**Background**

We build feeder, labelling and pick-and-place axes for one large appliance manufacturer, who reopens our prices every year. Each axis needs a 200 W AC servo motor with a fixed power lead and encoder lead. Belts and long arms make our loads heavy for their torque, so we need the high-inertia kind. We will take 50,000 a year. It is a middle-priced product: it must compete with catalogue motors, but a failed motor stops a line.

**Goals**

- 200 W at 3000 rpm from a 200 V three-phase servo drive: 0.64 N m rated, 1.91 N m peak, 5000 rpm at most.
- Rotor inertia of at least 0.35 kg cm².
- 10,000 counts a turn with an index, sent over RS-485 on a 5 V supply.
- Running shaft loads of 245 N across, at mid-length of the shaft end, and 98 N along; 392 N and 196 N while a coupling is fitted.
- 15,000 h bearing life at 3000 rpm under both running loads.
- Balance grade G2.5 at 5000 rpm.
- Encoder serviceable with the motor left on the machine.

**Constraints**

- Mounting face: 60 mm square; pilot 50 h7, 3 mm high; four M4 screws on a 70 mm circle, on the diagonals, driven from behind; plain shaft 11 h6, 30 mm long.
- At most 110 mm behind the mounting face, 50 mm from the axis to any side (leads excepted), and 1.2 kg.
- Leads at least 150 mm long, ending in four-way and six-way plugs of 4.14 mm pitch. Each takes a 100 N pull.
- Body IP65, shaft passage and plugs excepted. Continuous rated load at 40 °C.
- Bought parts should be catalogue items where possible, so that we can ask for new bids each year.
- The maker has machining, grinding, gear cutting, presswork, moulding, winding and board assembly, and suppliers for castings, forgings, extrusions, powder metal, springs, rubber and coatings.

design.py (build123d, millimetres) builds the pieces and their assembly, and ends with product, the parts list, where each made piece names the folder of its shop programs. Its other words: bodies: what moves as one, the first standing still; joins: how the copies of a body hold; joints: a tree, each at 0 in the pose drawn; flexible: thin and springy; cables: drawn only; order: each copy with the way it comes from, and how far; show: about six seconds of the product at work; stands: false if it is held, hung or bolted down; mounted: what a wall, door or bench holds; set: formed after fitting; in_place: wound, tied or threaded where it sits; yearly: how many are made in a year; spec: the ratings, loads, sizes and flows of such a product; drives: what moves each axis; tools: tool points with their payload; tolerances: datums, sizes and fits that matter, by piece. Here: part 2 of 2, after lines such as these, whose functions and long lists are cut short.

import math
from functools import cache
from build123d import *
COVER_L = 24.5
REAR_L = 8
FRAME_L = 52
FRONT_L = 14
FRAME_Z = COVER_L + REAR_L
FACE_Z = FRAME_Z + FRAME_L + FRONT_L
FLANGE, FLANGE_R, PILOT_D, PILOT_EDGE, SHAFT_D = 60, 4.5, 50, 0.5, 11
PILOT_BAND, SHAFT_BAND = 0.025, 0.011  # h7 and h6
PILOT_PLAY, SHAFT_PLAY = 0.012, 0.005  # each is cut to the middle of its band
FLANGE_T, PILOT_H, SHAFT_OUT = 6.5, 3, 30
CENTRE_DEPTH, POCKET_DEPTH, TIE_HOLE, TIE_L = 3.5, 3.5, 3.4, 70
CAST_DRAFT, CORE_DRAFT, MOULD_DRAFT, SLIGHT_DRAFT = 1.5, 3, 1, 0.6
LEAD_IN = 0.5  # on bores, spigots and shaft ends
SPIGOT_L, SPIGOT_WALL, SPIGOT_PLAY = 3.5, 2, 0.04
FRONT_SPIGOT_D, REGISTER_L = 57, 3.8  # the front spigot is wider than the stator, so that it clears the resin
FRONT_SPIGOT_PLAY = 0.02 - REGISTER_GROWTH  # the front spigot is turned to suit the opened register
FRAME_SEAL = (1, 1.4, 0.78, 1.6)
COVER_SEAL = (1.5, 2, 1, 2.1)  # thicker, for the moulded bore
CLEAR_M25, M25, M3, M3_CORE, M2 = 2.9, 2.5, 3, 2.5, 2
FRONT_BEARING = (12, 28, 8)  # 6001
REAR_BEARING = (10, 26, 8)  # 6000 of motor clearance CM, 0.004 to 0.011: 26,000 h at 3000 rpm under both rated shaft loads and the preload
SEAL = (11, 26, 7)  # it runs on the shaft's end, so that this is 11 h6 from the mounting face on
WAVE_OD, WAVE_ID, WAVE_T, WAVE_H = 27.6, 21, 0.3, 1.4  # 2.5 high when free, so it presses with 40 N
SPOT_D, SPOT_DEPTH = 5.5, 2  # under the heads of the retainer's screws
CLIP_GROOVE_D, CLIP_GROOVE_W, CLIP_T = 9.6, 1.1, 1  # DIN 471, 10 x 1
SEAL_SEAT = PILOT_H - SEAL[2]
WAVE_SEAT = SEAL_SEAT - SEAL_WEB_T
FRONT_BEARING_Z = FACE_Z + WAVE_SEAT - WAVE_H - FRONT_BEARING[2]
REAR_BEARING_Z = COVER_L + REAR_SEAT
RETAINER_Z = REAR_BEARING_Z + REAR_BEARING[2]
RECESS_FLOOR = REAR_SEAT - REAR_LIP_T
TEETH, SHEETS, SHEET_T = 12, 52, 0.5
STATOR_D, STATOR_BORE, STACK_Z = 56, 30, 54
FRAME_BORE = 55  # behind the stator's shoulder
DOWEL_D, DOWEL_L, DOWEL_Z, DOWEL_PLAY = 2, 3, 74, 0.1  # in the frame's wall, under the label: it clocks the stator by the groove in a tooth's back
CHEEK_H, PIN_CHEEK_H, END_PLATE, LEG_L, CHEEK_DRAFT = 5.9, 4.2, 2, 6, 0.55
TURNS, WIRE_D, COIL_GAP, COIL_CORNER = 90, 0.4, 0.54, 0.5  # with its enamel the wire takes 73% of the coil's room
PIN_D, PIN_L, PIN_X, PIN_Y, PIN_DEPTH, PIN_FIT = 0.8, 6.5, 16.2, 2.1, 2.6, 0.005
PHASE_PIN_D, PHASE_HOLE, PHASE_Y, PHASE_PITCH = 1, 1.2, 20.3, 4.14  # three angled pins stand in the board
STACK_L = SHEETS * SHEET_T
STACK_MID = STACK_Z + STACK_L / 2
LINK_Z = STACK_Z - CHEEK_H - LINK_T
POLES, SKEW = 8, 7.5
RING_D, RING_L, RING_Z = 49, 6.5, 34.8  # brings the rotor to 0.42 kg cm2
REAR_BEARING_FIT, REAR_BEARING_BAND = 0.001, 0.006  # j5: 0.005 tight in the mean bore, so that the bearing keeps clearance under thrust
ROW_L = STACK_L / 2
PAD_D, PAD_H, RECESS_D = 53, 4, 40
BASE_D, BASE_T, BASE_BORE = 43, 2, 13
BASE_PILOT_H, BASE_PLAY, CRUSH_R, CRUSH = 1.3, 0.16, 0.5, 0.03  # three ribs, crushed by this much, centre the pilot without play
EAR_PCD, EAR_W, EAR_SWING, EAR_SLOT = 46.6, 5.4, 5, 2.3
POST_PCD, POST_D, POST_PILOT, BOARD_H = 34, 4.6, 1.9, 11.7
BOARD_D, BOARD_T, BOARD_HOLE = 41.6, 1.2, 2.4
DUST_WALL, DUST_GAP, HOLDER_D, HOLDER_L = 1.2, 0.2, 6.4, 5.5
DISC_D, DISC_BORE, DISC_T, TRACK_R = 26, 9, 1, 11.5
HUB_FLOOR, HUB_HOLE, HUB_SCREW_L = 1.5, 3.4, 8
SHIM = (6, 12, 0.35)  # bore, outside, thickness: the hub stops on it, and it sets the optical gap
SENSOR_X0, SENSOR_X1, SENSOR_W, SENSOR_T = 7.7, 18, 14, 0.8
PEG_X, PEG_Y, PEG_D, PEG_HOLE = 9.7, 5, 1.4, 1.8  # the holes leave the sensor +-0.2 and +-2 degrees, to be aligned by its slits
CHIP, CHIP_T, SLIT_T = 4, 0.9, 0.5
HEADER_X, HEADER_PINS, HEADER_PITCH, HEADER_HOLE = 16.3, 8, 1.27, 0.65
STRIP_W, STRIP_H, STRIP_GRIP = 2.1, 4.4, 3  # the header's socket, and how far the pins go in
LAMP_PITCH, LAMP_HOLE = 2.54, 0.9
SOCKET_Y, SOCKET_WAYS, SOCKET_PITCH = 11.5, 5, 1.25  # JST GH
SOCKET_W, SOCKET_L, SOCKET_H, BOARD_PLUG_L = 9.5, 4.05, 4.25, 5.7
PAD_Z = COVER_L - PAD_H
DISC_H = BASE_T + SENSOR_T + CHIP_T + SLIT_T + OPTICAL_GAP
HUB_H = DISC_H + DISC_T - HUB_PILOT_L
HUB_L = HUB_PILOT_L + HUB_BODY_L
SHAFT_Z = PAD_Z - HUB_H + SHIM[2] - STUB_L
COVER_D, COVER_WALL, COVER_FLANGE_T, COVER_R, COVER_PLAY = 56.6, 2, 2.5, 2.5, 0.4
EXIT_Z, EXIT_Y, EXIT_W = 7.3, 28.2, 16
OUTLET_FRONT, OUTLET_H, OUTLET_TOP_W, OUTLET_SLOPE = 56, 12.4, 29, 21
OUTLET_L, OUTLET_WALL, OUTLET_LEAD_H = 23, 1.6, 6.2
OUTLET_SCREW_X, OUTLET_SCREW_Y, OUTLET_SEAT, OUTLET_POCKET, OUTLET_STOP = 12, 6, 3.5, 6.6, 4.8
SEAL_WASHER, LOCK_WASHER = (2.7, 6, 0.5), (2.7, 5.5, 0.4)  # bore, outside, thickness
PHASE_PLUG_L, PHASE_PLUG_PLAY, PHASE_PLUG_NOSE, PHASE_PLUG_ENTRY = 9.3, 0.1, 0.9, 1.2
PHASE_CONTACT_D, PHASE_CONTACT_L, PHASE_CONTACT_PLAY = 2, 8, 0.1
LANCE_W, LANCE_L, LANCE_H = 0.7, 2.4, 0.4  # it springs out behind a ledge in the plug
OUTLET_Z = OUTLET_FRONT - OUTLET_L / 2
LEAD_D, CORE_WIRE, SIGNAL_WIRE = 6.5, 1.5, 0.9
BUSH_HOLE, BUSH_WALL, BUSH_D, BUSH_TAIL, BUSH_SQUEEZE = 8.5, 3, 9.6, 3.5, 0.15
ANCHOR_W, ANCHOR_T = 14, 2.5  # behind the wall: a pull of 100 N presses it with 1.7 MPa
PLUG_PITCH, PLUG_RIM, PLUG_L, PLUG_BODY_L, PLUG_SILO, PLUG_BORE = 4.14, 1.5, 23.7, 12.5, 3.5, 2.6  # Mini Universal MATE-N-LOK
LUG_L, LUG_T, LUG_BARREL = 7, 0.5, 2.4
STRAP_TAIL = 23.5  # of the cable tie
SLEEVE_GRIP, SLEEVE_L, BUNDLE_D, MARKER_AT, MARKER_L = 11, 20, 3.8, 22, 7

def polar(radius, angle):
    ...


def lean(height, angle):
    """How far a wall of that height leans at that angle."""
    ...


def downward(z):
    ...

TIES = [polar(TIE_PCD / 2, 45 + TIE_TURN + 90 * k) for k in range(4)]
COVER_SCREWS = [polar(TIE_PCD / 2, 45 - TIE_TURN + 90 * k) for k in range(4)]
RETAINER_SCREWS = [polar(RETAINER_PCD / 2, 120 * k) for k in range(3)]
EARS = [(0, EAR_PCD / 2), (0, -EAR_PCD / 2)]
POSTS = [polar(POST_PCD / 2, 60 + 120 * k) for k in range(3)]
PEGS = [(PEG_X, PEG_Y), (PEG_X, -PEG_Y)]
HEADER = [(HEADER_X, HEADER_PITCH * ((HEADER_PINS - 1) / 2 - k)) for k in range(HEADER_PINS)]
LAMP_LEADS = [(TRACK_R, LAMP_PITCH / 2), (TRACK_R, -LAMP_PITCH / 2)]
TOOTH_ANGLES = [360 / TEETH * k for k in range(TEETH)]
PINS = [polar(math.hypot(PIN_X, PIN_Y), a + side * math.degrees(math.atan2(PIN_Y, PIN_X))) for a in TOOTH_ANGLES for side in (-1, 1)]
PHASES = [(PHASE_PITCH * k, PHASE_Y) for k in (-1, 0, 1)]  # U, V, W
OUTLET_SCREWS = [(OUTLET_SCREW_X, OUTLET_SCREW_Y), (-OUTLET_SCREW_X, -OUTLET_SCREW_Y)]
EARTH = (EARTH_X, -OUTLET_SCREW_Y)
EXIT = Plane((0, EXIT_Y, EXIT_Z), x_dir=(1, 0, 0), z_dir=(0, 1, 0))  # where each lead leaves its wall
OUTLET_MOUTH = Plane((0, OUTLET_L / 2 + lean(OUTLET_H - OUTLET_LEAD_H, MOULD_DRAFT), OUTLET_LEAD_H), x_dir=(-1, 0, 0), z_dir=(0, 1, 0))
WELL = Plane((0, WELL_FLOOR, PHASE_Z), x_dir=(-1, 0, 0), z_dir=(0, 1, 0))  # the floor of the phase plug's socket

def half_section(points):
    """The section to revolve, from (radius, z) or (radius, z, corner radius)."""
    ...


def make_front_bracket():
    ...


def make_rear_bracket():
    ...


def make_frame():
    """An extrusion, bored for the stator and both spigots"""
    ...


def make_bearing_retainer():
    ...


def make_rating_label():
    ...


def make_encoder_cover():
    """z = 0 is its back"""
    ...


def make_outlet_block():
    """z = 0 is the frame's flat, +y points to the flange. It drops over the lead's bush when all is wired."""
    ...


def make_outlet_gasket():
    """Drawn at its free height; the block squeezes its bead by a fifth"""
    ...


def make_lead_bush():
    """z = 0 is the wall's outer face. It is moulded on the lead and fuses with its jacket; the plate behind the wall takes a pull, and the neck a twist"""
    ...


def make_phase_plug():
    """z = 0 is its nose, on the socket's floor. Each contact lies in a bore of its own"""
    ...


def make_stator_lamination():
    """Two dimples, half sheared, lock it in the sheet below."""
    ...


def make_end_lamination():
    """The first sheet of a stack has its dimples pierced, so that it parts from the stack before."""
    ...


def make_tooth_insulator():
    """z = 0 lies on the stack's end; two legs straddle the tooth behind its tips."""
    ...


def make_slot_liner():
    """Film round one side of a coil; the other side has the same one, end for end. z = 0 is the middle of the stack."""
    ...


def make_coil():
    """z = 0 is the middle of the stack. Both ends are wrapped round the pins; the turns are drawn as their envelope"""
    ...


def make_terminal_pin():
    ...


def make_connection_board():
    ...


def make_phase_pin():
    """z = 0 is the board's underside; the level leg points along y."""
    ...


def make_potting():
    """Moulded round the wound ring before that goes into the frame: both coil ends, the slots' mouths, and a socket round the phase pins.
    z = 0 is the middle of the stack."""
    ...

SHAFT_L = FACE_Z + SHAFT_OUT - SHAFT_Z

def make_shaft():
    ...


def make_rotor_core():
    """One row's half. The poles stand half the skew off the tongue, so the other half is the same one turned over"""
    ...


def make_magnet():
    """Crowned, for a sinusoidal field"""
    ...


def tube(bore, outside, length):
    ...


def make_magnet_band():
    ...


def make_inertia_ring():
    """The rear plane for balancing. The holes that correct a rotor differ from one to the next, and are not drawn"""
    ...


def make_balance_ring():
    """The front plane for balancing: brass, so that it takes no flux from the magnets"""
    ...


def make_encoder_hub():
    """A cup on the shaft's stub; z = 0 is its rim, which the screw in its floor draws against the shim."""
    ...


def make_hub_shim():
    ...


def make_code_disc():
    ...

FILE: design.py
def make_encoder_base():
    """z = 0 lies on the rear bracket's pad."""
    lip = (RECESS_D - BASE_PLAY) / 2
    with BuildPart() as base:
        with BuildSketch() as plate:
            Rectangle(2 * EAR_W, FLANGE)
            Circle((EAR_PCD + EAR_W) / 2, mode=Mode.INTERSECT)
            Circle(BASE_D / 2)
            fillet([v for v in plate.vertices() if abs(v.Y) > 1], 1)
            Circle(BASE_BORE / 2, mode=Mode.SUBTRACT)
            for angle in (90, 270):  # slots for setting the commutation angle
                SlotArc(Edge.make_circle(EAR_PCD / 2, start_angle=angle - EAR_SWING, end_angle=angle + EAR_SWING), EAR_SLOT, mode=Mode.SUBTRACT)
        extrude(amount=BASE_T)
        revolve(half_section([(lip - 1.2, 0), (lip - 1.15, -BASE_PILOT_H), (lip - 0.3, -BASE_PILOT_H), (lip, 0.3 - BASE_PILOT_H), (lip, 0)]), Axis.Z)  # pilot
        with BuildSketch():
            with PolarLocations(RECESS_D / 2 + CRUSH - CRUSH_R, 3, 60):
                Circle(CRUSH_R)
        extrude(amount=0.3 - BASE_PILOT_H)
        with BuildSketch(Plane.XY.offset(BASE_T)):
            with Locations(*POSTS):
                Circle(POST_D / 2 + lean(BOARD_H - BASE_T, SLIGHT_DRAFT))
        extrude(amount=BOARD_H - BASE_T, taper=SLIGHT_DRAFT)
        with BuildSketch(downward(BOARD_H)):
            with Locations(*POSTS):
                Circle(POST_PILOT / 2)
        extrude(amount=BOARD_H - BASE_T, taper=SLIGHT_DRAFT, mode=Mode.SUBTRACT)
        with Locations(*[(x, y, BOARD_H) for x, y in POSTS]):
            CounterSinkHole(POST_PILOT / 2 - 0.2, POST_PILOT / 2 + 0.25, 1, 90)
        with BuildSketch(Plane.XY.offset(BASE_T)):
            with Locations(*PEGS):
                Circle(PEG_D / 2)
        extrude(amount=SENSOR_T + 0.3)
        with BuildSketch(Plane.XY.offset(BASE_T)):  # room for the header's tails
            with Locations((HEADER_X, 0)):
                SlotOverall(HEADER_PINS * HEADER_PITCH + 1, 1.8, rotation=90)
        extrude(amount=-BASE_T / 2, mode=Mode.SUBTRACT)
    return base.part


def make_dust_ring():
    """z = 0 lies against the main board. A bridge shrouds the lamp; the rim stops short of the base, so the board rests on its posts."""
    outer, inner, height = BOARD_D / 2, BOARD_D / 2 - DUST_WALL, BOARD_H - BASE_T - DUST_GAP
    slope = lean(height, SLIGHT_DRAFT)
    with BuildPart() as ring:
        revolve(half_section([(inner, 0), (inner + slope, -height), (outer - slope, -height), (outer, 0)]), Axis.Z)
        with BuildSketch():
            with Locations((TRACK_R, 0)):
                Rectangle(BOARD_D / 2, SENSOR_W, align=(Align.MIN, Align.CENTER))
            Circle(inner + DUST_WALL / 2, mode=Mode.INTERSECT)
        extrude(amount=-DUST_WALL, taper=CORE_DRAFT)
        with BuildSketch(downward(0)):
            with Locations((TRACK_R, 0)):
                Circle(HOLDER_D / 2)
        extrude(amount=HOLDER_L, taper=MOULD_DRAFT)
        with BuildSketch(downward(0)):  # two ribs key it on a post
            with Locations(*[(0.6 - inner, side * (POST_D / 2 + 0.7)) for side in (-1, 1)]):
                Rectangle(2.2, 1)
        extrude(amount=3, taper=SLIGHT_DRAFT)
        with Locations((TRACK_R, 0)):
            CounterBoreHole(1.6, 2.05, 1.05)
        with BuildSketch():
            with Locations((HEADER_X, 0)):
                RectangleRounded(STRIP_W + 0.5, HEADER_PINS * HEADER_PITCH + 1, 0.4)
        extrude(amount=-DUST_WALL, mode=Mode.SUBTRACT)
    return ring.part


def make_sensor_board():
    with BuildPart() as board:
        with BuildSketch():
            with Locations(((SENSOR_X0 + SENSOR_X1) / 2, 0)):
                Rectangle(SENSOR_X1 - SENSOR_X0, SENSOR_W)
            for places, d in ((PEGS, PEG_HOLE), (HEADER, HEADER_HOLE)):
                with Locations(*places):
                    Circle(d / 2, mode=Mode.SUBTRACT)
        extrude(amount=SENSOR_T)
    return board.part


def make_encoder_board():
    with BuildPart() as board:
        with BuildSketch():
            Circle(BOARD_D / 2)
            for places, d in ((POSTS, BOARD_HOLE), (HEADER, HEADER_HOLE), (LAMP_LEADS, LAMP_HOLE)):
                with Locations(*places):
                    Circle(d / 2, mode=Mode.SUBTRACT)
        extrude(amount=BOARD_T)
    return board.part


ON_FACE = (Align.CENTER, Align.CENTER, Align.MIN)


def make_sensor_chip():
    with BuildPart() as chip:
        Box(CHIP, CHIP, CHIP_T, align=ON_FACE)
    return chip.part


def make_slit_plate():
    with BuildPart() as plate:
        Box(CHIP - 0.4, CHIP - 0.4, SLIT_T, align=ON_FACE)
    return plate.part


def make_board_header():
    with BuildPart() as header:
        Box(2.1, HEADER_PINS * HEADER_PITCH, 1, align=ON_FACE)
        with BuildSketch(Plane.XY.offset(-SENSOR_T - 0.7)):
            with GridLocations(0, HEADER_PITCH, 1, HEADER_PINS):
                Rectangle(0.4, 0.4)
        extrude(amount=BOARD_H - STRIP_H + STRIP_GRIP - BASE_T + 0.7)
    return header.part


def make_header_socket():
    """It hangs from the board's underside, z = 0."""
    with BuildPart() as socket:
        Box(STRIP_W, HEADER_PINS * HEADER_PITCH + 0.4, STRIP_H, align=(Align.CENTER, Align.CENTER, Align.MAX))
        for z, depth, mode in ((0, BOARD_T + 1, Mode.ADD), (-STRIP_H, STRIP_GRIP + 0.6, Mode.SUBTRACT)):  # tails, then contacts
            with BuildSketch(Plane.XY.offset(z)):
                with GridLocations(0, HEADER_PITCH, 1, HEADER_PINS):
                    Rectangle(0.4, 0.4)
            extrude(amount=depth, mode=mode)
    return socket.part


def make_encoder_lamp():
    """It hangs from the board's underside, z = 0."""
    with BuildPart() as lamp:
        revolve(half_section([(0, 0), (0, -5.2), (1.5, -5.2, 1.4), (1.5, -1), (1.9, -1), (1.9, 0)]), Axis.Z)
        with BuildSketch():
            with GridLocations(0, LAMP_PITCH, 1, 2):
                Rectangle(0.5, 0.5)
        extrude(amount=BOARD_T + 1)
    return lamp.part


def make_board_socket():
    """Side entry, mouth toward +y, with a window for the plug's barb."""
    with BuildPart() as socket:
        Box(SOCKET_W, SOCKET_L, SOCKET_H, align=ON_FACE)
        with Locations((0, 0.8, 0.6)):
            Box(SOCKET_W - 1.9, SOCKET_L, SOCKET_H - 1.2, align=ON_FACE, mode=Mode.SUBTRACT)
        with Locations((0, 0.5, SOCKET_H)):
            Box(3.2, 1.3, 2, mode=Mode.SUBTRACT)
    return socket.part


def make_board_plug():
    """In the socket's coordinates."""
    nose, roof = 0.8 - SOCKET_L / 2, SOCKET_H - 0.65
    with BuildPart() as plug:
        with Locations((0, nose, 0.65)):
            Box(SOCKET_W - 2, BOARD_PLUG_L, SOCKET_H - 1.3, align=(Align.CENTER, Align.MIN, Align.MIN))
        with BuildSketch(Plane.YZ):
            Polygon((-0.1, roof), (1.1, roof), (1.1, roof + 0.4), align=None)
        extrude(amount=1.5, both=True)
    return plug.part


# Standard parts

def ball_track(bore, outside, width, play=0.0):
    """The room that the balls sweep."""
    with BuildPart() as track:
        with Locations((0, 0, width / 2)):
            Torus((bore + outside) / 4, 0.145 * (outside - bore) + play)
    return track.part


def bearing_inner(bore, outside, width):
    rim = bore / 2 + 0.16 * (outside - bore)
    with BuildPart() as ring:
        revolve(half_section([(bore / 2, 0, 0.3), (rim, 0), (rim, width), (bore / 2, width, 0.3)]), Axis.Z)
        add(ball_track(bore, outside, width, 0.01), mode=Mode.SUBTRACT)
    return ring.part


def bearing_outer(bore, outside, width):
    """With its balls and shields."""
    gap, rim = bore / 2 + 0.16 * (outside - bore) + 0.3, outside / 2 - 2.4
    with BuildPart() as ring:
        revolve(half_section([(gap, 0.2), (rim, 0.2), (rim, 0), (outside / 2, 0, 0.3), (outside / 2, width, 0.3), (rim, width), (rim, width - 0.2), (gap, width - 0.2)]), Axis.Z)
        add(ball_track(bore, outside, width))
    return ring.part


def make_front_bearing_inner():
    return bearing_inner(*FRONT_BEARING)


def make_front_bearing_outer():
    return bearing_outer(*FRONT_BEARING)


def make_rear_bearing_inner():
    return bearing_inner(*REAR_BEARING)


def make_rear_bearing_outer():
    return bearing_outer(*REAR_BEARING)


def make_oil_seal():
    """Air side up: a raised rim, a sunk face with six pairs of ribs, and a dust lip."""
    lip, rim, top = SEAL[0] / 2 - 0.1, SEAL[1] / 2, SEAL[2]
    face = top - 0.8
    with BuildPart() as seal:
        revolve(half_section([(rim - 1.6, 0), (rim - 0.4, 0), (rim + 0.1, 0.8), (rim + 0.1, top, 0.5), (rim - 2, top, 0.4), (rim - 2.5, face), (lip + 2.6, face), (lip + 1.3, top - 0.1), (lip, top - 0.1), (lip, top - 0.5),
                              (lip + 1, face - 0.6), (lip, 1.5), (lip + 1.1, 0.4), (lip + 2.4, 0.4), (lip + 2.4, face - 1.4), (rim - 1.6, face - 1.4)]), Axis.Z)
        with BuildSketch(Plane.XY.offset(face)):
            with PolarLocations(rim - 3.75, 6, 30):
                with GridLocations(0, 1.8, 1, 2):
                    SlotOverall(2, 0.9)
        extrude(amount=0.6, taper=25)
    return seal.part


def make_wave_washer():
    wave = (WAVE_H - WAVE_T) / 2
    rims = [Edge.make_spline([(*polar(d / 2, a), wave + wave * math.cos(math.radians(3 * a))) for a in range(0, 360, 10)], periodic=True) for d in (WAVE_ID, WAVE_OD)]
    with BuildPart() as washer:
        extrude(Face.make_surface_from_curves(*rims), amount=WAVE_T, dir=(0, 0, 1))
    return washer.part


def make_circlip():
    inner, lug, band, gap, wide = CLIP_GROOVE_D / 2, 3.3, 1.8, 2.4, 3
    with BuildPart() as clip:
        with BuildSketch() as flat:
            with Locations((0, 0.2 * band)):
                Circle(inner + 0.8 * band)
            with Locations((0, -0.6 * inner)):
                Rectangle(gap + 2 * wide, inner + lug, align=(Align.CENTER, Align.MAX))
            Circle(inner + lug, mode=Mode.INTERSECT)
            Circle(inner, mode=Mode.SUBTRACT)
            Rectangle(gap, inner + 2 * lug, align=(Align.CENTER, Align.MAX), mode=Mode.SUBTRACT)
            fillet(flat.vertices(), 0.2)
            with Locations(*[(side * (gap + wide) / 2, -inner - lug / 2) for side in (-1, 1)]):
                Circle(0.75, mode=Mode.SUBTRACT)  # for the pliers
        extrude(amount=CLIP_T)
    return clip.part


def o_ring(spigot, seal=FRAME_SEAL):
    """At its free size, 2 under the spigot that it is stretched over."""
    cord = seal[0]
    with BuildPart() as ring:
        Torus((spigot - 2 + cord) / 2, cord / 2)
    return ring.part


def make_front_o_ring():
    return o_ring(FRONT_SPIGOT_D)


def make_rear_o_ring():
    return o_ring(FRAME_BORE)


def make_cover_o_ring():
    return o_ring(PAD_D, COVER_SEAL)


def cap_screw(length):
    """M3, with a hexagon socket."""
    with BuildPart() as screw:
        revolve(half_section([(0, -length), (1.15, -length), (M3 / 2, 0.35 - length), (M3 / 2, 0), (2.75, 0), (2.75, 2.7), (2.45, 3), (0, 3)]), Axis.Z)
        with BuildSketch(Plane.XY.offset(3)):
            RegularPolygon(1.25, 6, major_radius=False)
        extrude(amount=-1.65, mode=Mode.SUBTRACT)
    return screw.part


def make_tie_screw():
    return cap_screw(TIE_L)


def pan_screw(d, length, head, height, point=None):
    """With a cross recess; point: the length of a tapping screw's cone."""
    tip = [(0.1 * d, -length), (d / 2, point - length)] if point else [(0.38 * d, -length), (d / 2, 0.12 * d - length)]
    with BuildPart() as screw:
        revolve(half_section([(0, -length), *tip, (d / 2, 0), (head / 2, 0), (head / 2, height, 0.55 * height), (0, height)]), Axis.Z)
        with BuildSketch(Plane.XY.offset(height)):
            Rectangle(0.5 * head, 0.12 * head)
            Rectangle(0.12 * head, 0.5 * head)
        extrude(amount=-0.55 * height, mode=Mode.SUBTRACT)
    return screw.part


def make_cover_screw():
    return pan_screw(M25, 8, 5, 2.1)


def make_retainer_screw():
    return pan_screw(M25, 10, 5, 2.1)


def make_earth_screw():
    return pan_screw(M25, 5, 5, 2.1)


def make_base_screw():
    return pan_screw(M2, 6, 4, 1.6)


def make_hub_screw():
    return cap_screw(HUB_SCREW_L)


def make_stator_dowel():
    with BuildPart() as dowel:
        Cylinder(DOWEL_D / 2, DOWEL_L, align=ON_FACE)
        chamfer(dowel.edges().filter_by(GeomType.CIRCLE), 0.2)
    return dowel.part


def make_sealing_washer():
    return tube(*SEAL_WASHER)


def make_lock_washer():
    """Its serrations are pressed flat"""
    return tube(*LOCK_WASHER)


def make_board_screw():
    return pan_screw(2.2, 6.5, 4.2, 1.8, point=1.8)


def make_earth_lug():
    with BuildPart() as lug:
        with BuildSketch():
            Circle(2.5)
            Rectangle(LUG_L - 3, 2, align=(Align.MIN, Align.CENTER))
            Circle(1.35, mode=Mode.SUBTRACT)
        extrude(amount=LUG_T)
        with BuildSketch(Plane.YZ.offset(LUG_L)):
            with Locations((0, LUG_BARREL / 2)):
                Circle(LUG_BARREL / 2)
                Circle(CORE_WIRE / 2, mode=Mode.SUBTRACT)
        extrude(amount=-3.6)
    return lug.part


def plug_ways(columns):
    """(x, z) of each way, upper row first."""
    return [(PLUG_PITCH * (k - (columns - 1) / 2), side * PLUG_PITCH / 2) for side in (1, -1) for k in range(columns)]


def crimp_plug(columns):
    """Wires come in at y = 0, and the latch is on top."""
    top = PLUG_PITCH + PLUG_RIM / 2
    with BuildPart() as plug:
        with BuildSketch(Plane.XZ):
            RectangleRounded(columns * PLUG_PITCH + PLUG_RIM, 2 * top, 0.6)
        extrude(amount=-PLUG_BODY_L)
        with BuildSketch(Plane.XZ) as silos:
            with Locations(*plug_ways(columns)):
                Rectangle(PLUG_SILO, PLUG_SILO)
            chamfer(silos.vertices().group_by(Axis.Y)[0], 0.7)  # keys it in its socket
        extrude(amount=-PLUG_L)
        with BuildSketch(Plane.YZ):  # rocking latch, with its hook
            Polygon((8, top), (10, top), (10, top + 1.3), (18.5, top + 1.3), (18.5, top + 0.3), (19.5, top + 0.3), (21.5, top + 1.7), (21.5, top + 2.3), (1, top + 2.3), (1, top + 1.3), (8, top + 1.3), align=None)
        extrude(amount=1.7, both=True)
        with Locations((0, 3, top + 2.3)):  # thumb pad
            Box(6, 5, 1.2)
        with BuildSketch(Plane.XZ):
            with Locations(*plug_ways(columns)):
                Circle(PLUG_BORE / 2)
        extrude(amount=-PLUG_L, mode=Mode.SUBTRACT)
    return plug.part


def make_power_plug():
    return crimp_plug(2)


def make_encoder_plug():
    return crimp_plug(3)


def make_contact():
    """Crimp barrel, lanced shoulder and pin, along z"""
    with BuildPart() as contact:
        revolve(half_section([(0, 0), (1, 0), (1, 6), (PLUG_BORE / 2, 6.5), (PLUG_BORE / 2, 10), (0.5, 11), (0.5, 19, 0.4), (0, 19)]), Axis.Z)
    return contact.part


def make_phase_contact():
    """z = 0 is its mouth. The sprung leaves and the crimp are drawn plain"""
    with BuildPart() as contact:
        Cylinder(PHASE_CONTACT_D / 2, PHASE_CONTACT_L, align=ON_FACE)
        with Locations(downward(0)):
            CounterSinkHole(PHASE_PIN_D / 2, PHASE_CONTACT_D / 2 - 0.2, PHASE_CONTACT_L / 2, 90)
        with BuildSketch(Plane.YZ):
            r = PHASE_CONTACT_D / 2
            Polygon((r - 0.1, 0.3), (r + LANCE_H, LANCE_L), (r - 0.1, LANCE_L), align=None)
        extrude(amount=LANCE_W / 2, both=True)
    return contact.part


def make_end_sleeve():
    wide, narrow, wall = LEAD_D / 2, BUNDLE_D / 2, 0.45
    with BuildPart() as sleeve:
        revolve(half_section([(wide, 0), (wide + wall, 0), (wide + wall, SLEEVE_GRIP + 0.3), (narrow + wall, SLEEVE_GRIP + 2.3), (narrow + wall, SLEEVE_L), (narrow, SLEEVE_L), (narrow, SLEEVE_GRIP + 2), (wide, SLEEVE_GRIP)]), Axis.Z)
    return sleeve.part


def make_marker_band():
    return tube(BUNDLE_D, BUNDLE_D + 0.6, MARKER_L)


def make_cable_tie():
    """Drawn tight round the lead, which runs along z; its tail is left on and points along x."""
    r, strap, width = LEAD_D / 2, 1, 2.5
    with BuildPart() as tie:
        with Locations((r, -r - strap / 2, width / 2)):  # ratchet head
            Box(3.6, 5, 4.7, align=(Align.MIN, Align.CENTER, Align.CENTER))
        fillet(tie.edges().filter_by(Axis.X), 0.8)
        add(tube(LEAD_D, LEAD_D + 2 * strap, width))
        with BuildSketch(Plane.XZ.offset(r)):
            Polygon((0, 0), (STRAP_TAIL - 5, 0), (STRAP_TAIL, 0.6), (STRAP_TAIL, width - 0.6), (STRAP_TAIL - 5, width), (0, width), align=None)
        extrude(amount=strap)
    return tie.part


# Places

ENCODER = Location((0, 0, PAD_Z), (180, 0, 0))
HUB = ENCODER * Pos(0, 0, HUB_H)
OUTLET = Plane((0, FLANGE / 2, OUTLET_Z), x_dir=(-1, 0, 0), z_dir=(0, 1, 0)).location
SOCKET = ENCODER * Location((0, SOCKET_Y, BOARD_H + BOARD_T))
ROWS = [Location((0, 0, STACK_MID)), Location((0, 0, STACK_MID), (180, 0, 0))]
SLEEVE = Plane((110, 107, 6), x_dir=(*polar(1, 164), 0), z_dir=(*polar(1, 74), 0)).location
POWER_PLUG = Location((118.5, 148.5, PLUG_PITCH + PLUG_RIM / 2), (0, 0, -5))
ENCODER_PLUG = Location((12.5, 218.5, 8.25), (0, 0, -108)) * Rot(0, -60, 0)
LEAD_END = Plane((7.5, 216.5, 21), x_dir=(0, -2, -1), z_dir=(5, 2, -4)).location
CONTACT_AT = 3


def place(frame, *point):
    return tuple(round(v, 2) for v in (frame * Location(point)).position)


def heading(frame, *way):
    return tuple(round(v, 3) for v in (frame * Location(way)).position - frame.position)


def cable(d, finish, *stations):
    """Stations are (point, direction), or bare points that the cable passes smoothly."""
    points = [Vector(s[0] if len(s) == 2 else s) for s in stations]
    ways = [Vector(s[1]) if len(s) == 2 else (points[k + 1] - points[k]).normalized() + (points[k] - points[k - 1]).normalized() for k, s in enumerate(stations)]
    return {"d": d, "finish": finish, "through": [["housing", [round(v, 2) for v in p], [round(v, 3) for v in w.normalized()]] for p, w in zip(points, ways)]}


if __name__ == "__main__":
    lamination, insulator, coil, pin, core, magnet = make_stator_lamination(), make_tooth_insulator(), make_coil(), make_terminal_pin(), make_rotor_core(), make_magnet()
    tie_screw, cover_screw, retainer_screw, base_screw, board_screw = make_tie_screw(), make_cover_screw(), make_retainer_screw(), make_base_screw(), make_board_screw()
    liner, bush, contact, sealing_washer = make_slot_liner(), make_lead_bush(), make_contact(), make_sealing_washer()
    end_lamination, phase_pin, phase_contact = make_end_lamination(), make_phase_pin(), make_phase_contact()
    assembly = Compound(children=[
        Location((0, 0, FRAME_Z)) * make_frame(),  # Frame-1
        Location((0, 0, FACE_Z)) * make_front_bracket(),  # Front bracket-1
        Location((0, 0, COVER_L)) * make_rear_bracket(),  # Rear bracket-1
        *[Location((x, y, FACE_Z - POCKET_DEPTH)) * tie_screw for x, y in TIES],  # Tie screw
        Location((0, 0, FRAME_Z + FRAME_L - FRAME_SEAL[3])) * make_front_o_ring(),  # Front O-ring-1
        Location((0, 0, FRAME_Z + FRAME_SEAL[3])) * make_rear_o_ring(),  # Rear O-ring-1
        Location((0, 0, COVER_L - COVER_SEAL[3])) * make_cover_o_ring(),  # Cover O-ring-1
        Location((0, 0, FACE_Z + SEAL_SEAT)) * make_oil_seal(),  # Oil seal-1
        Location((FLANGE / 2, 0, FRAME_Z + FRAME_L / 2), (0, 90, 90)) * make_rating_label(),  # Rating label-1
        *[Location((0, 0, STACK_Z + k * SHEET_T), (0, 0, a)) * lamination for a in TOOTH_ANGLES for k in range(1, SHEETS)],  # Stator lamination
        *[Location((0, 0, STACK_Z), (0, 0, a)) * end_lamination for a in TOOTH_ANGLES],  # End lamination
        Location((FLANGE / 2 - DOWEL_L, 0, DOWEL_Z), (0, 90, 0)) * make_stator_dowel(),  # Stator dowel-1
        *[Rot(0, 0, a) * row * Pos(0, 0, ROW_L) * insulator for a in TOOTH_ANGLES for row in ROWS],  # Tooth insulator
        *[Rot(0, 0, a) * row * liner for a in TOOTH_ANGLES for row in ROWS],  # Slot liner
        *[Location((x, y, STACK_Z - PIN_CHEEK_H + PIN_DEPTH)) * pin for x, y in PINS],  # Terminal pin
        *[Location((0, 0, STACK_MID), (0, 0, a)) * coil for a in TOOTH_ANGLES],  # Coil
        Location((0, 0, LINK_Z)) * make_connection_board(),  # Connection board-1
        *[Location((x, y, LINK_Z)) * phase_pin for x, y in PHASES],  # Phase pin
        Location((0, 0, STACK_MID)) * make_potting(),  # Potting-1
        Location((0, 0, SHAFT_Z)) * make_shaft(),  # Shaft-1
        *[row * core for row in ROWS],  # Rotor core
        *[row * Location((0, 0, ROW_L / 2), (0, 0, SKEW / 2 + 360 / POLES * k)) * magnet for row in ROWS for k in range(POLES)],  # Magnet
        Location((0, 0, STACK_Z)) * make_magnet_band(),  # Magnet band-1
        Location((0, 0, RING_Z)) * make_inertia_ring(),  # Inertia ring-1
        Location((0, 0, STACK_Z + STACK_L)) * make_balance_ring(),  # Balance ring-1
        Location((0, 0, FRONT_BEARING_Z)) * make_front_bearing_inner(),  # Front bearing inner-1

        Location((0, 0, FRONT_BEARING_Z)) * make_front_bearing_outer(),  # Front bearing outer-1
        Location((0, 0, FACE_Z + WAVE_SEAT - WAVE_H)) * make_wave_washer(),  # Wave washer-1
        Location((0, 0, REAR_BEARING_Z)) * make_rear_bearing_inner(),  # Rear bearing inner-1
        Location((0, 0, REAR_BEARING_Z)) * make_rear_bearing_outer(),  # Rear bearing outer-1
        Location((0, 0, REAR_BEARING_Z - CLIP_T)) * make_circlip(),  # Circlip-1
        Location((0, 0, RETAINER_Z)) * make_bearing_retainer(),  # Bearing retainer-1
        *[Location((x, y, COVER_L + RECESS_FLOOR + SPOT_DEPTH), (180, 0, 0)) * retainer_screw for x, y in RETAINER_SCREWS],  # Retainer screw
        ENCODER * make_encoder_base(),  # Encoder base-1
        *[ENCODER * Pos(x, y, BASE_T) * base_screw for x, y in EARS],  # Base screw
        ENCODER * Pos(0, 0, BASE_T) * make_sensor_board(),  # Sensor board-1
        ENCODER * Pos(TRACK_R, 0, BASE_T + SENSOR_T) * make_sensor_chip(),  # Sensor chip-1
        ENCODER * Pos(TRACK_R, 0, BASE_T + SENSOR_T + CHIP_T) * make_slit_plate(),  # Slit plate-1
        ENCODER * Pos(HEADER_X, 0, BASE_T + SENSOR_T) * make_board_header(),  # Board header-1
        HUB * make_encoder_hub(),  # Encoder hub-1
        ENCODER * Pos(0, 0, DISC_H) * make_code_disc(),  # Code disc-1
        HUB * Pos(0, 0, -SHIM[2]) * make_hub_shim(),  # Hub shim-1
        HUB * Pos(0, 0, HUB_L) * make_hub_screw(),  # Hub screw-1
        ENCODER * Pos(0, 0, BOARD_H) * make_dust_ring(),  # Dust ring-1
        ENCODER * Pos(0, 0, BOARD_H) * make_encoder_board(),  # Encoder board-1
        ENCODER * Pos(HEADER_X, 0, BOARD_H) * make_header_socket(),  # Header socket-1
        ENCODER * Pos(TRACK_R, 0, BOARD_H) * make_encoder_lamp(),  # Encoder lamp-1
        *[ENCODER * Pos(x, y, BOARD_H + BOARD_T) * board_screw for x, y in POSTS],  # Board screw
        SOCKET * make_board_socket(),  # Board socket-1
        SOCKET * make_board_plug(),  # Board plug-1
        Location((0, 0, 0)) * make_encoder_cover(),  # Encoder cover-1
        *[Location((x, y, COVER_L - COVER_FLANGE_T), (180, 0, 0)) * cover_screw for x, y in COVER_SCREWS],  # Cover screw
        WELL.location * make_phase_plug(),  # Phase plug-1
        *[WELL.location * Pos(-x, 0, PHASE_PLUG_NOSE) * phase_contact for x, _ in PHASES],  # Phase contact
        OUTLET * make_outlet_gasket(),  # Outlet gasket-1
        OUTLET * make_outlet_block(),  # Outlet block-1
        *[OUTLET * Pos(x, y, OUTLET_SEAT) * sealing_washer for x, y in OUTLET_SCREWS],  # Sealing washer
        *[OUTLET * Pos(x, y, OUTLET_SEAT + SEAL_WASHER[2]) * cover_screw for x, y in OUTLET_SCREWS],  # Outlet screw
        OUTLET * Location(EARTH, 180) * make_earth_lug(),  # Earth lug-1
        OUTLET * Pos(*EARTH, LUG_T) * make_lock_washer(),  # Lock washer-1
        OUTLET * Pos(*EARTH, LUG_T + LOCK_WASHER[2]) * make_earth_screw(),  # Earth screw-1
        *[mouth * bush for mouth in (OUTLET * OUTLET_MOUTH.location, EXIT.location)],  # Lead bush
        SLEEVE * make_end_sleeve(),  # End sleeve-1
        SLEEVE * Pos(0, 0, MARKER_AT) * make_marker_band(),  # Marker band-1
        POWER_PLUG * make_power_plug(),  # Power plug-1
        *[POWER_PLUG * Location((x, CONTACT_AT, z), (-90, 0, 0)) * contact for x, z in plug_ways(2)],  # Power contact
        LEAD_END * Pos(0, 0, -3) * make_cable_tie(),  # Cable tie-1
        ENCODER_PLUG * make_encoder_plug(),  # Encoder plug-1
        *[ENCODER_PLUG * Location((x, CONTACT_AT, z), (-90, 0, 0)) * contact for x, z in plug_ways(3)[:SOCKET_WAYS]],  # Encoder contact
    ])


def copies(piece, count):
    return [f"{piece}-{k + 1}" for k in range(count)]


def put(names, way, travel):
    return {"put": [names] if isinstance(names, str) else names, "from": list(way), "travel": travel}


def sheet(tooth, k):
    return f"Stator lamination-{tooth * (SHEETS - 1) + k}" if k else f"End lamination-{tooth + 1}"


def round_the_ring(angle):
    return (*polar(1, angle + 90), 0)


def stack(t):
    """The die presses each sheet on the last and counts them; only whole stacks are handled."""
    return {"group": f"stack {t + 1}", "steps": [{"put": [sheet(t, 0)]}, *[put(sheet(t, k), UP, 2) for k in range(1, SHEETS)]]}


def wound_tooth(t):
    """The liners' flaps are held open while the coil is wound, and then spring shut over it."""
    return {"group": f"tooth {t + 1}", "steps": [
        {"put": [f"@stack {t + 1}"]}, put(f"Tooth insulator-{2 * t + 1}", UP, 15), put(f"Tooth insulator-{2 * t + 2}", DOWN, 15),
        put(f"Slot liner-{2 * t + 1}", round_the_ring(TOOTH_ANGLES[t]), 6), put(f"Slot liner-{2 * t + 2}", round_the_ring(TOOTH_ANGLES[t] + 180), 6),
        put([f"Terminal pin-{2 * t + 1}", f"Terminal pin-{2 * t + 2}"], DOWN, 6), {"put": [f"Coil-{t + 1}"], "in_place": "wound"}]}


def half_ring(h):
    """Each tooth is laid square against the seam of the last, so no tongue slides along its groove."""
    first = h * TEETH // 2
    return {"group": f"half ring {h + 1}", "steps": [
        {"put": [f"@tooth {first + 1}"]}, *[put(f"@tooth {t + 1}", round_the_ring(TOOTH_ANGLES[t] - 180 / TEETH), 20) for t in range(first + 1, first + TEETH // 2)]]}


def magnet_way(k):
    return (*polar(1, (SKEW / 2 + 360 / POLES * k) * (1 if k < POLES else -1)), 0)


UP, DOWN, BACK, FORTH = (0, 0, 1), (0, 0, -1), (0, 1, 0), (0, -1, 0)
POWER_Y, POWER_END = FLANGE / 2 + OUTLET_LEAD_H, OUTLET_FRONT - BUSH_WALL - ANCHOR_T
SIGNAL_END = EXIT_Y - BUSH_WALL - ANCHOR_T
IN_JACKET = 1.1  # a power core's place off the lead's axis, both ways
CORE_AT = CORE_WIRE / 2 + 0.02
LOOP_R, LOOP_Z = 5.5, 4.2  # the encoder's cores loop under the cover, 60 long, so it lifts off while they are plugged in

# Supply, all from the servo drive, which also holds the overload protection and the emergency stop:
#   three-phase PWM, 200 V, 1.6 A rms, 6.9 A peak: power plug, power lead (0.75 mm2), phase plug, phase pins, connection board, four coils in series a phase, in star
#   protective earth: power plug, green core, earth lug on the frame
#   5 V, 0.1 A: encoder plug, encoder lead, encoder board; its regulator gives 3.3 V to the controller, the sensor chip and the line driver
#   position data, RS-485: encoder board, the lead's twisted pair, the drive's encoder input; the shield ends on the socket's fifth way
cables = [
    cable(LEAD_D, "black rubber", ((0, POWER_Y, POWER_END), UP), ((0, POWER_Y, OUTLET_FRONT + BUSH_TAIL), UP), (5.5, 42.5, 71), (15, 56, 77), (27, 65, 76), (46, 74, 68), (70, 82, 53),
          (89, 85, 37), (104, 91, 18), (place(SLEEVE, 0, 0, 0), heading(SLEEVE, 0, 0, 1)), (place(SLEEVE, 0, 0, SLEEVE_GRIP), heading(SLEEVE, 0, 0, 1))),
    cable(LEAD_D, "black rubber", ((0, SIGNAL_END, EXIT_Z), BACK), ((0, EXIT_Y + BUSH_TAIL, EXIT_Z), BACK), (-1, 50, 8), (-5, 62, 10), (-15, 79, 18), (-23, 98, 29), (-27, 120, 38), (-26, 144, 42),
          (-20.5, 171, 41), (-11.5, 195, 37), (place(LEAD_END, 0, 0, -4), heading(LEAD_END, 0, 0, 1)), (place(LEAD_END, 0, 0, 0), heading(LEAD_END, 0, 0, 1))),
]
for colour, (x, _), (dx, dy) in zip(("red", "white", "black"), PHASES, ((-1, -1), (-1, 1), (1, -1))):  # U, V, W end outside the frame, far from the rotor
    cables.append(cable(CORE_WIRE, f"{colour} plastic", ((dx * IN_JACKET, POWER_Y + dy * IN_JACKET, POWER_END), (x / 5, 0, -1)),
                        (place(WELL.location, -x, 0, PHASE_PLUG_NOSE + PHASE_CONTACT_L), FORTH)))
# The earth core loops round the plug's grip. It is three times as long as the phases, so it is the last to go taut
cables.append(cable(CORE_WIRE, "green plastic", ((IN_JACKET, POWER_Y + IN_JACKET, POWER_END), DOWN), (place(OUTLET, -4.8, -2, 8.4), DOWN), place(OUTLET, -1.5, -7.8, 5),
                    (place(OUTLET, EARTH[0] - LUG_L, EARTH[1], LUG_BARREL / 2), (-1, 0, 0))))
for colour, (x, z) in zip(("white", "red", "green", "black"), plug_ways(2)):
    across_bundle = (-math.copysign(CORE_AT, x), math.copysign(CORE_AT, z))
    cables.append(cable(CORE_WIRE, f"{colour} plastic", *[(place(SLEEVE, *across_bundle, s), heading(SLEEVE, 0, 0, 1)) for s in (SLEEVE_GRIP, MARKER_AT + MARKER_L)],
                        *[(place(POWER_PLUG, x, y, z), heading(POWER_PLUG, 0, 1, 0)) for y in (0, CONTACT_AT)]))
for k, (colour, (x, z)) in enumerate(zip(("white", "black", "light blue", "violet", "grey"), plug_ways(3))):  # 5 V, 0 V, data, data inverted, shield
    way = (SOCKET_WAYS - 1) / 2 - k
    end = place(SOCKET, way * SOCKET_PITCH, 0.8 - SOCKET_L / 2 + BOARD_PLUG_L, SOCKET_H / 2)
    bend = LOOP_R + end[0]
    cables.append(cable(SIGNAL_WIRE, f"{colour} plastic", *[((-way * SIGNAL_WIRE, y, EXIT_Z - 1.3), FORTH) for y in (EXIT_Y + BUSH_TAIL, SIGNAL_END)],
                        *[((-LOOP_R - bend, y, LOOP_Z), FORTH) for y in (0, end[1])], ((-LOOP_R, end[1] - bend, (LOOP_Z + end[2]) / 2), (1, 0, 0)), (end, BACK)))
    cables.append(cable(SIGNAL_WIRE, f"{colour} plastic", (place(LEAD_END, x / 3, -z / 2, 0), heading(LEAD_END, 0, 0, 1)),
                        *[(place(ENCODER_PLUG, x, y, z), heading(ENCODER_PLUG, 0, 1, 0)) for y in (0, CONTACT_AT)]))

LOCKED = [("Tie screw", 4, "Rear bracket-1"), ("Retainer screw", 3, "Bearing retainer-1"), ("Base screw", 2, "Rear bracket-1"),
          ("Cover screw", 4, "Rear bracket-1"), ("Outlet screw", 2, "Frame-1"), ("Hub screw", 1, "Shaft-1")]
SPIGOT_LANDS = (LEAD_IN, SPIGOT_L - 2 * LEAD_IN)  # from the shoulder, on each side of the O-ring's groove
POWER_UNIT = "Mini Universal MATE-N-LOK plug, 4 ways, with crimp pins, 600 V 9.5 A"
SENSOR_UNIT = "six-channel encoder photo sensor for 2500 lines, DFN 4 x 4, 3.3 V 10 mA, with its glass slit plate aligned and bonded on"
SIGNAL_UNIT = "Mini Universal MATE-N-LOK plug, 6 ways, with crimp pins"

product = {
    "name": "AC servo motor, 200 W, 60 mm flange",
    "yearly": 50000,
    "pieces": {
        "Frame": {"folder": "frame", "material": "aluminium 6063-T6", "finish": "aluminium"},
        "Front bracket": {"folder": "front_bracket", "material": "aluminium A380", "finish": "aluminium"},
        "Rear bracket": {"folder": "rear_bracket", "material": "aluminium A380", "finish": "aluminium"},
        "Bearing retainer": {"folder": "bearing_retainer", "material": "galvanised steel DX51D", "finish": "zinc steel"},
        "Rating label": {"folder": "rating_label", "material": "PET", "finish": "light grey plastic"},
        "Stator lamination": {"folder": "stator_lamination", "material": "electrical steel M400-50A", "finish": "steel"},
        "End lamination": {"folder": "end_lamination", "material": "electrical steel M400-50A", "finish": "steel"},
        "Tooth insulator": {"folder": "tooth_insulator", "material": "PBT-GF30 V0", "finish": "black plastic"},
        "Slot liner": {"folder": "slot_liner", "material": "PET", "finish": "white plastic", "flexible": True, "set": True},  # its lips fold up as it is pushed in
        "Connection board": {"folder": "connection_board", "material": "FR4", "finish": "green plastic"},
        "Potting": {"folder": "potting", "material": "bakelite", "finish": "#e6e0d2 plastic"},
        "Shaft": {"folder": "shaft", "material": "steel C45", "finish": "bright steel"},
        "Rotor core": {"folder": "rotor_core", "material": "sintered steel", "finish": "steel"},
        "Inertia ring": {"folder": "inertia_ring", "material": "free-cutting steel 11SMnPb30", "finish": "blackened steel"},
        "Balance ring": {"folder": "balance_ring", "material": "brass C260", "finish": "brass"},
        "Encoder hub": {"folder": "encoder_hub", "material": "brass C360", "finish": "brass"},
        "Encoder base": {"folder": "encoder_base", "material": "PPS-GF40", "finish": "dark grey plastic"},
        "Dust ring": {"folder": "dust_ring", "material": "PBT-GF30", "finish": "black plastic"},
        "Sensor board": {"folder": "sensor_board", "material": "FR4", "finish": "green plastic"},
        "Encoder board": {"folder": "encoder_board", "material": "FR4", "finish": "green plastic"},
        "Encoder cover": {"folder": "encoder_cover", "material": "PBT-GF30 V0", "finish": "black plastic"},
        "Outlet block": {"folder": "outlet_block", "material": "PBT-GF30 V0", "finish": "black plastic"},
        "Outlet gasket": {"folder": "outlet_gasket", "material": "rubber NBR", "finish": "black rubber"},
        "Phase plug": {"folder": "phase_plug", "material": "PBT-GF30 V0", "finish": "#efe9d8 plastic"},
        "Lead bush": {"folder": "lead_bush", "material": "TPU", "finish": "black rubber"},
        "Coil": {"bought": f"enamelled copper winding wire {WIRE_D} mm, class F, 7 m for {TURNS} turns, 0.97 ohm", "material": "copper", "finish": "copper", "grams": 7.9},
        "Terminal pin": {"bought": "solder terminal pin 0.8 x 6.5 with knurled shank, tinned brass", "material": "brass", "finish": "tin", "grams": 0.03},  # the knurl holds it until it is potted, and is drawn plain
        "Phase pin": {"bought": "angled solder pin 1.0, legs 3.1 and 6.2, tinned brass, 7.5 A", "material": "brass", "finish": "tin", "grams": 0.06},
        "Phase contact": {"bought": "crimp socket contact 2 x 8 for a 1.0 pin, 0.75 mm2, with a lance, tinned, 7.5 A", "material": "phosphor bronze", "finish": "tin", "grams": 0.12},
        "Stator dowel": {"bought": "ISO2338 2x3"},
        "Magnet": {"bought": "arc magnet R11.3 x 7.3 x 3 x 12.9, neodymium N48SH", "material": "neodymium", "finish": "nickel", "grams": 1.8},
        "Magnet band": {"bought": "glass-fibre banding tape, epoxy impregnated, 0.2 mm", "material": "glass fibre", "finish": "#c9b878 plastic", "grams": 0.9},
        "Front bearing inner": {"bought": "BEARING 6001"},
        "Front bearing outer": {"bought": "BEARING 6001"},
        "Rear bearing inner": {"bought": "BEARING 6000"},  # 6000 ZZ CM
        "Rear bearing outer": {"bought": "BEARING 6000"},
        "Wave washer": {"bought": "wave spring washer for bearing 6001, 27.6 x 21 x 0.3, 3 waves, 2.5 free, 40 N", "material": "spring steel", "finish": "bright steel", "grams": 0.59, "flexible": True},
        "Circlip": {"bought": "shaft circlip DIN 471 10 x 1, groove 9.6 x 1.1", "material": "spring steel", "finish": "blackened spring steel", "grams": 0.43, "flexible": True},
        "Oil seal": {"bought": "rotary shaft seal 11 x 26 x 7, with dust lip, nbr", "material": "rubber NBR", "finish": "black rubber", "grams": 4.7},
        "Front O-ring": {"bought": "ORING 55x1", "material": "rubber NBR"},
        "Rear O-ring": {"bought": "ORING 53x1", "material": "rubber NBR"},
        "Cover O-ring": {"bought": "ORING 51x1.5", "material": "rubber NBR"},
        "Tie screw": {"bought": "ISO4762 M3x70", "finish": "blackened steel"},
        "Retainer screw": {"bought": "ISO7045 M2.5x10"},
        "Cover screw": {"bought": "ISO7045 M2.5x8", "finish": "blackened steel"},
        "Outlet screw": {"bought": "ISO7045 M2.5x8", "finish": "blackened steel"},
        "Earth screw": {"bought": "ISO7045 M2.5x5"},
        "Base screw": {"bought": "ISO7045 M2x6"},
        "Hub screw": {"bought": "ISO4762 M3x8", "finish": "blackened steel"},
        "Hub shim": {"bought": "shim ring 6 x 12 x 0.35, from a set in steps of 0.02", "material": "spring steel", "finish": "bright steel", "grams": 0.2},
        "Sealing washer": {"bought": "NYLON M2.5"},
        "Lock washer": {"bought": "serrated lock washer DIN 6798 A, M2.5, 2.7 x 5.5 x 0.4", "material": "spring steel", "finish": "zinc steel", "grams": 0.05},
        "Board screw": {"bought": "TAPPING 2.2x6.5"},
        "Earth lug": {"bought": "bare crimp ring terminal M2.5, 0.75 mm2, for the earth wire", "material": "copper, tinned", "finish": "tin", "grams": 0.16},
        "Code disc": {"bought": "glass code disc 26 x 9 x 1, 2500 lines, index and 8-pole commutation tracks", "material": "glass", "finish": "clear", "grams": 1.2},
        "Slit plate": {"bought": SENSOR_UNIT, "material": "glass", "finish": "clear", "grams": 0.02},
        "Sensor chip": {"bought": SENSOR_UNIT, "material": "epoxy", "finish": "dark grey plastic", "grams": 0.04},
        "Encoder lamp": {"bought": "infrared point-source LED 3 mm for encoders, 0.1 mm emitter behind a collimating lens, 850 nm, 1.5 V 20 mA", "material": "epoxy", "finish": "clear", "grams": 0.1},
        "Board header": {"bought": "stacking pin header 1x8, 1.27 mm pitch, 9 long", "material": "brass", "finish": "gold", "grams": 0.15},
        "Header socket": {"bought": "pin header, female 1x8, 1.27 mm pitch, 4.4 mm high", "material": "nylon", "finish": "black plastic", "grams": 0.15},  # its brass contacts and tails are drawn in one with the body
        "Board socket": {"bought": "JST GH socket SM05B-GHS-TB, 5 ways, side entry", "material": "nylon", "finish": "#efe9d8 plastic", "grams": 0.2},
        "Board plug": {"bought": "JST GH plug GHR-05V-S, 5 ways, with crimp contacts", "material": "nylon", "finish": "white plastic", "grams": 0.15},
        "Power plug": {"bought": POWER_UNIT, "material": "nylon", "finish": "#d9c79a plastic", "grams": 1.5},
        "Power contact": {"bought": POWER_UNIT, "material": "brass", "finish": "tin", "grams": 0.2},
        "Encoder plug": {"bought": SIGNAL_UNIT, "material": "nylon", "finish": "#dedac4 plastic", "grams": 2.1},
        "Encoder contact": {"bought": SIGNAL_UNIT, "material": "brass", "finish": "tin", "grams": 0.2},
        "End sleeve": {"bought": "heat-shrink sleeve 8/4 x 20", "material": "polyolefin", "finish": "black rubber", "grams": 0.2},
        "Marker band": {"bought": "cable marker sleeve 3.8 x 7", "material": "pvc", "finish": "#e8b23a plastic", "grams": 0.04},
        "Cable tie": {"bought": "cable tie 2.5 x 100, nylon, 80 N", "material": "pa66", "finish": "#d6d2b8 plastic", "grams": 0.2, "flexible": True},
    },
    "bodies": {
        "housing": ["Frame-1"],
        "rotor": ["Shaft-1", *copies("Rotor core", 2), *copies("Magnet", 2 * POLES), "Magnet band-1", "Inertia ring-1", "Balance ring-1",
                  "Front bearing inner-1", "Rear bearing inner-1", "Circlip-1", "Encoder hub-1", "Code disc-1", "Hub shim-1", "Hub screw-1"],
    },
    "joins": [
        *[[sheet(t, k), sheet(t, k + 1), "press"] for t in range(TEETH) for k in range(SHEETS - 1)],  # dimple in dimple
        *[[sheet(t, k), sheet((t + 1) % TEETH, k), "weld"] for t in range(TEETH) for k in (SHEETS // 4, 3 * SHEETS // 4)],  # laser tacks in the seam's groove
        [sheet(0, 0), "Frame-1", "press"],
        ["Stator dowel-1", "Frame-1", "press"],
        *[[f"Terminal pin-{k + 1}", f"Tooth insulator-{k // 2 * 2 + 2}", "press"] for k in range(2 * TEETH)],
        *[[f"Coil-{k // 2 + 1}", f"{piece}-{k + 1}", "tie"] for k in range(2 * TEETH) for piece in ("Tooth insulator", "Slot liner")],
        *[[f"Terminal pin-{k + 1}", other, "solder"] for k in range(2 * TEETH) for other in (f"Coil-{k // 2 + 1}", "Connection board-1")],
        *[[name, "Connection board-1", "solder"] for name in copies("Phase pin", 3)],
        ["Potting-1", "Connection board-1", "overmould"],
        *[[name, "Phase plug-1", "snap"] for name in copies("Phase contact", 3)],
        *[[name, "Shaft-1", "press"] for name in ("Rotor core-1", "Rotor core-2", "Inertia ring-1", "Balance ring-1", "Front bearing inner-1")],
        ["Rear bearing inner-1", "Shaft-1", "press"],  # with retaining compound, so that a pull can't slide the shaft through the circlip's slack
        *[[f"Magnet-{k + 1}", f"Rotor core-{k // POLES + 1}", "glue"] for k in range(2 * POLES)],
        *[["Magnet band-1", name, "tie"] for name in copies("Magnet", 2 * POLES)],
        ["Oil seal-1", "Front bracket-1", "press"],
        ["Rating label-1", "Frame-1", "glue"],
        ["Code disc-1", "Encoder hub-1", "glue"],
        ["Sensor board-1", "Encoder base-1", "glue"],
        ["Slit plate-1", "Sensor chip-1", "glue"],  # by the sensor's maker
        ["Dust ring-1", "Encoder board-1", "glue"],
        *[[name, "Sensor board-1", "solder"] for name in ("Sensor chip-1", "Board header-1")],
        *[[name, "Encoder board-1", "solder"] for name in ("Encoder lamp-1", "Board socket-1", "Header socket-1")],
        ["Board plug-1", "Board socket-1", "snap"],
        *[[name, tapped, "glue"] for screw, count, tapped in LOCKED for name in copies(screw, count)],  # thread locker, of the kind that a driver undoes
    ],
    "joints": [{"name": "shaft", "type": "hinge", "on": "housing", "moves": "rotor", "at": [0, 0, FACE_Z], "axis": [0, 0, 1]}],
    "drives": [{"joint": "shaft", "by": ["Coil-1", "Magnet-1"], "rated": 0.64, "peak": 1.91, "speed": 30000, "brake": False}],
    "tools": [{"on": "Shaft-1", "at": [0, 0, FACE_Z + SHAFT_OUT], "payload_kg": 10}],
    "cables": cables,
    "order": [
        *[group(t) for t in range(TEETH) for group in (stack, wound_tooth)], half_ring(0), half_ring(1),
        {"group": "link", "steps": [{"put": ["Connection board-1"]}, put(copies("Phase pin", 3), DOWN, 6)]},  # soldered while both faces of the board are open
        # The halves are closed in a sizing ring and tacked. The board's 24 joints are soldered from behind and flash tested, and only then is the resin moulded on.
        {"group": "stator", "steps": [{"put": ["@half ring 1"]}, put("@half ring 2", round_the_ring(180 - 180 / TEETH), 30), put("@link", DOWN, 8), {"put": ["Potting-1"], "in_place": "poured"}]},
        # With its band on, the rotor is balanced on its bearing seats to G2.5, 1.4 g mm in all, by drilling the inertia ring and the balance ring. It is then cleaned and magnetised.
        {"group": "rotor", "steps": [
            {"put": ["Shaft-1"]}, put("Rotor core-2", UP, 80), put("Rotor core-1", UP, 70), put("Balance ring-1", UP, 52), put("Inertia ring-1", DOWN, 30),
            *[put(f"Magnet-{k + 1}", magnet_way(k), 6) for k in range(2 * POLES)], {"put": ["Magnet band-1"], "in_place": "wound"},
            put(["Front bearing inner-1", "Front bearing outer-1"], UP, 46)]},
        {"group": "rear end", "steps": [
            {"put": ["Rear bracket-1"]}, put(["Rear bearing inner-1", "Rear bearing outer-1"], UP, 14), put("Bearing retainer-1", UP, 8), put(copies("Retainer screw", 3), DOWN, 15),
            put("Rear O-ring-1", UP, 5), put("Cover O-ring-1", DOWN, 5), put("@rotor", UP, 28), put("Circlip-1", DOWN, 16)]},
        {"group": "front end", "steps": [{"put": ["Front bracket-1"]}, put("Front O-ring-1", DOWN, 5), put("Wave washer-1", DOWN, 18)]},
        {"group": "phase plug", "steps": [{"put": ["Phase plug-1"]}, put(copies("Phase contact", 3), BACK, 12)]},  # each is crimped on its core first
        {"group": "sensor", "steps": [{"put": ["Sensor board-1"]}, put(["Sensor chip-1", "Slit plate-1"], DOWN, 5), put("Board header-1", DOWN, 5)]},
        # The base is held by its pilot under a camera. The sensor is shifted until its slits lie on the tracks' radius within 0.01, and point at the axis within 0.1 degree; then its glue is cured.
        {"group": "encoder base", "steps": [{"put": ["Encoder base-1"]}, put("@sensor", DOWN, 14)]},
        # The hub turns on an arbor under a camera. The disc is nudged until its tracks run true within 0.003; then its glue is cured.
        {"group": "hub", "steps": [{"put": ["Encoder hub-1"]}, put("Code disc-1", UP, 8)]},
        {"group": "main board", "steps": [{"put": ["Encoder board-1"]}, put("Board socket-1", DOWN, 4), put(["Encoder lamp-1", "Header socket-1"], UP, 5), put("Dust ring-1", UP, 8)]},
        {"group": "cover", "steps": [{"put": ["Encoder cover-1"]}, put("Lead bush-2", FORTH, 8)]},  # the lead goes out through the hole, before it has its plug
        {"put": ["Frame-1"]}, put("Stator dowel-1", (1, 0, 0), 5), put("@stator", UP, 45),
        put("@rear end", DOWN, 100), put("@front end", UP, 52), put(copies("Tie screw", 4), UP, 78), put("Oil seal-1", UP, 35),
        # The power lead is plugged in and earthed in the open; the block goes over it last.
        put("Outlet gasket-1", BACK, 4), put("@phase plug", BACK, 12), put("Earth lug-1", BACK, 5), put("Lock washer-1", BACK, 5), put("Earth screw-1", BACK, 8),
        put("Lead bush-1", BACK, 12), put("Outlet block-1", BACK, 14), put(copies("Sealing washer", 2), BACK, 12), put(copies("Outlet screw", 2), BACK, 20),
        # The slit plate's height over the shaft's shoulder is gauged, and the shim picked to suit. Direct current from U to V holds the rotor at its zero,
        # while the hub is turned until the disc's index lies over the sensor, and is screwed fast. The base's slots trim what is left.
        put("@encoder base", DOWN, 14), put(copies("Base screw", 2), DOWN, 18), put("Hub shim-1", DOWN, 14), put("@hub", DOWN, 18), put("Hub screw-1", DOWN, 12),
        put("@main board", DOWN, 12), put(copies("Board screw", 3), DOWN, 12), put("Board plug-1", FORTH, 8),
        put("@cover", DOWN, 25), put(copies("Cover screw", 4), DOWN, 32), put("Rating label-1", (1, 0, 0), 5),
        put("End sleeve-1", heading(SLEEVE, 0, 0, 1), 22), put("Marker band-1", heading(SLEEVE, 0, 0, 1), 10), {"put": ["Cable tie-1"], "in_place": "tied"},
        # Each contact is crimped on its core and pushed into the plug from behind; they go in as one unit
        put(["Power plug-1", *copies("Power contact", 4)], UP, 10), put(["Encoder plug-1", *copies("Encoder contact", SOCKET_WAYS)], heading(ENCODER_PLUG, 0, 1, 0), 10),
    ],
    "show": [
        {"move": {"shaft": 90}, "seconds": 0.7}, {"move": {"shaft": 180}, "seconds": 0.7}, {"move": {"shaft": -180}, "seconds": 1.4},
        {"move": {"shaft": 1080}, "seconds": 3.2, "steady": True},
    ],
    "stands": False,
    "mounted": ["Front bracket-1"],
    "tolerances": {  # the spigots and their registers centre the rotor in the stator; the pilot and the shaft's end fit the user's machine
        "Front bracket": {"features": [*[{"at": [(FRONT_SPIGOT_D - FRONT_SPIGOT_PLAY) / 2, 0, -FRONT_L - land], "size": "js6"} for land in SPIGOT_LANDS],
                                       {"at": [(PILOT_D - PILOT_PLAY) / 2, 0, PILOT_H / 2], "size": [PILOT_PLAY - PILOT_BAND, PILOT_PLAY]}]},
        "Shaft": {"features": [{"at": [(SHAFT_D - SHAFT_PLAY) / 2, 0, SHAFT_L - SHAFT_OUT / 2], "size": [SHAFT_PLAY - SHAFT_BAND, SHAFT_PLAY]},
                               {"at": [(REAR_BEARING[0] + REAR_BEARING_FIT) / 2, 0, REAR_BEARING_Z + REAR_BEARING[2] / 2 - SHAFT_Z], "size": [-REAR_BEARING_BAND / 2, REAR_BEARING_BAND / 2]}]},
        "Rear bracket": {"features": [{"at": [(FRAME_BORE - SPIGOT_PLAY) / 2, 0, REAR_L + land], "size": "js6"} for land in SPIGOT_LANDS]},
        "Frame": {"features": [{"at": [FRONT_SPIGOT_D / 2, 0, FRAME_L - SPIGOT_L / 2], "size": "JS6"}, {"at": [FRAME_BORE / 2, 0, SPIGOT_L / 2], "size": "JS6"}]},
    },
    "spec": {
        "grams": 960, "volts": 200, "watts": 200, "ip": 65,  # volts from the drive, watts at the shaft; the plugs and the shaft's passage are not IP65
        "mates": [["Front bracket-1", "PCD 70"]],
        "loads": [{"on": "Shaft-1", "newtons": 245, "way": [1, 0, 0], "at": [0, 0, FACE_Z + SHAFT_OUT / 2]},
                  {"on": "Shaft-1", "newtons": 98, "way": [0, 0, -1], "at": [0, 0, FACE_Z + SHAFT_OUT]},
                  {"on": "Shaft-1", "newtons": 392, "way": [0, 1, 0], "at": [0, 0, FACE_Z + SHAFT_OUT / 2]},  # while a coupling is fitted
                  {"on": "Shaft-1", "newtons": 196, "way": [0, 0, 1], "at": [0, 0, FACE_Z + SHAFT_OUT]},
                  {"joint": "shaft", "newton_metres": 1.91}],
    },
}
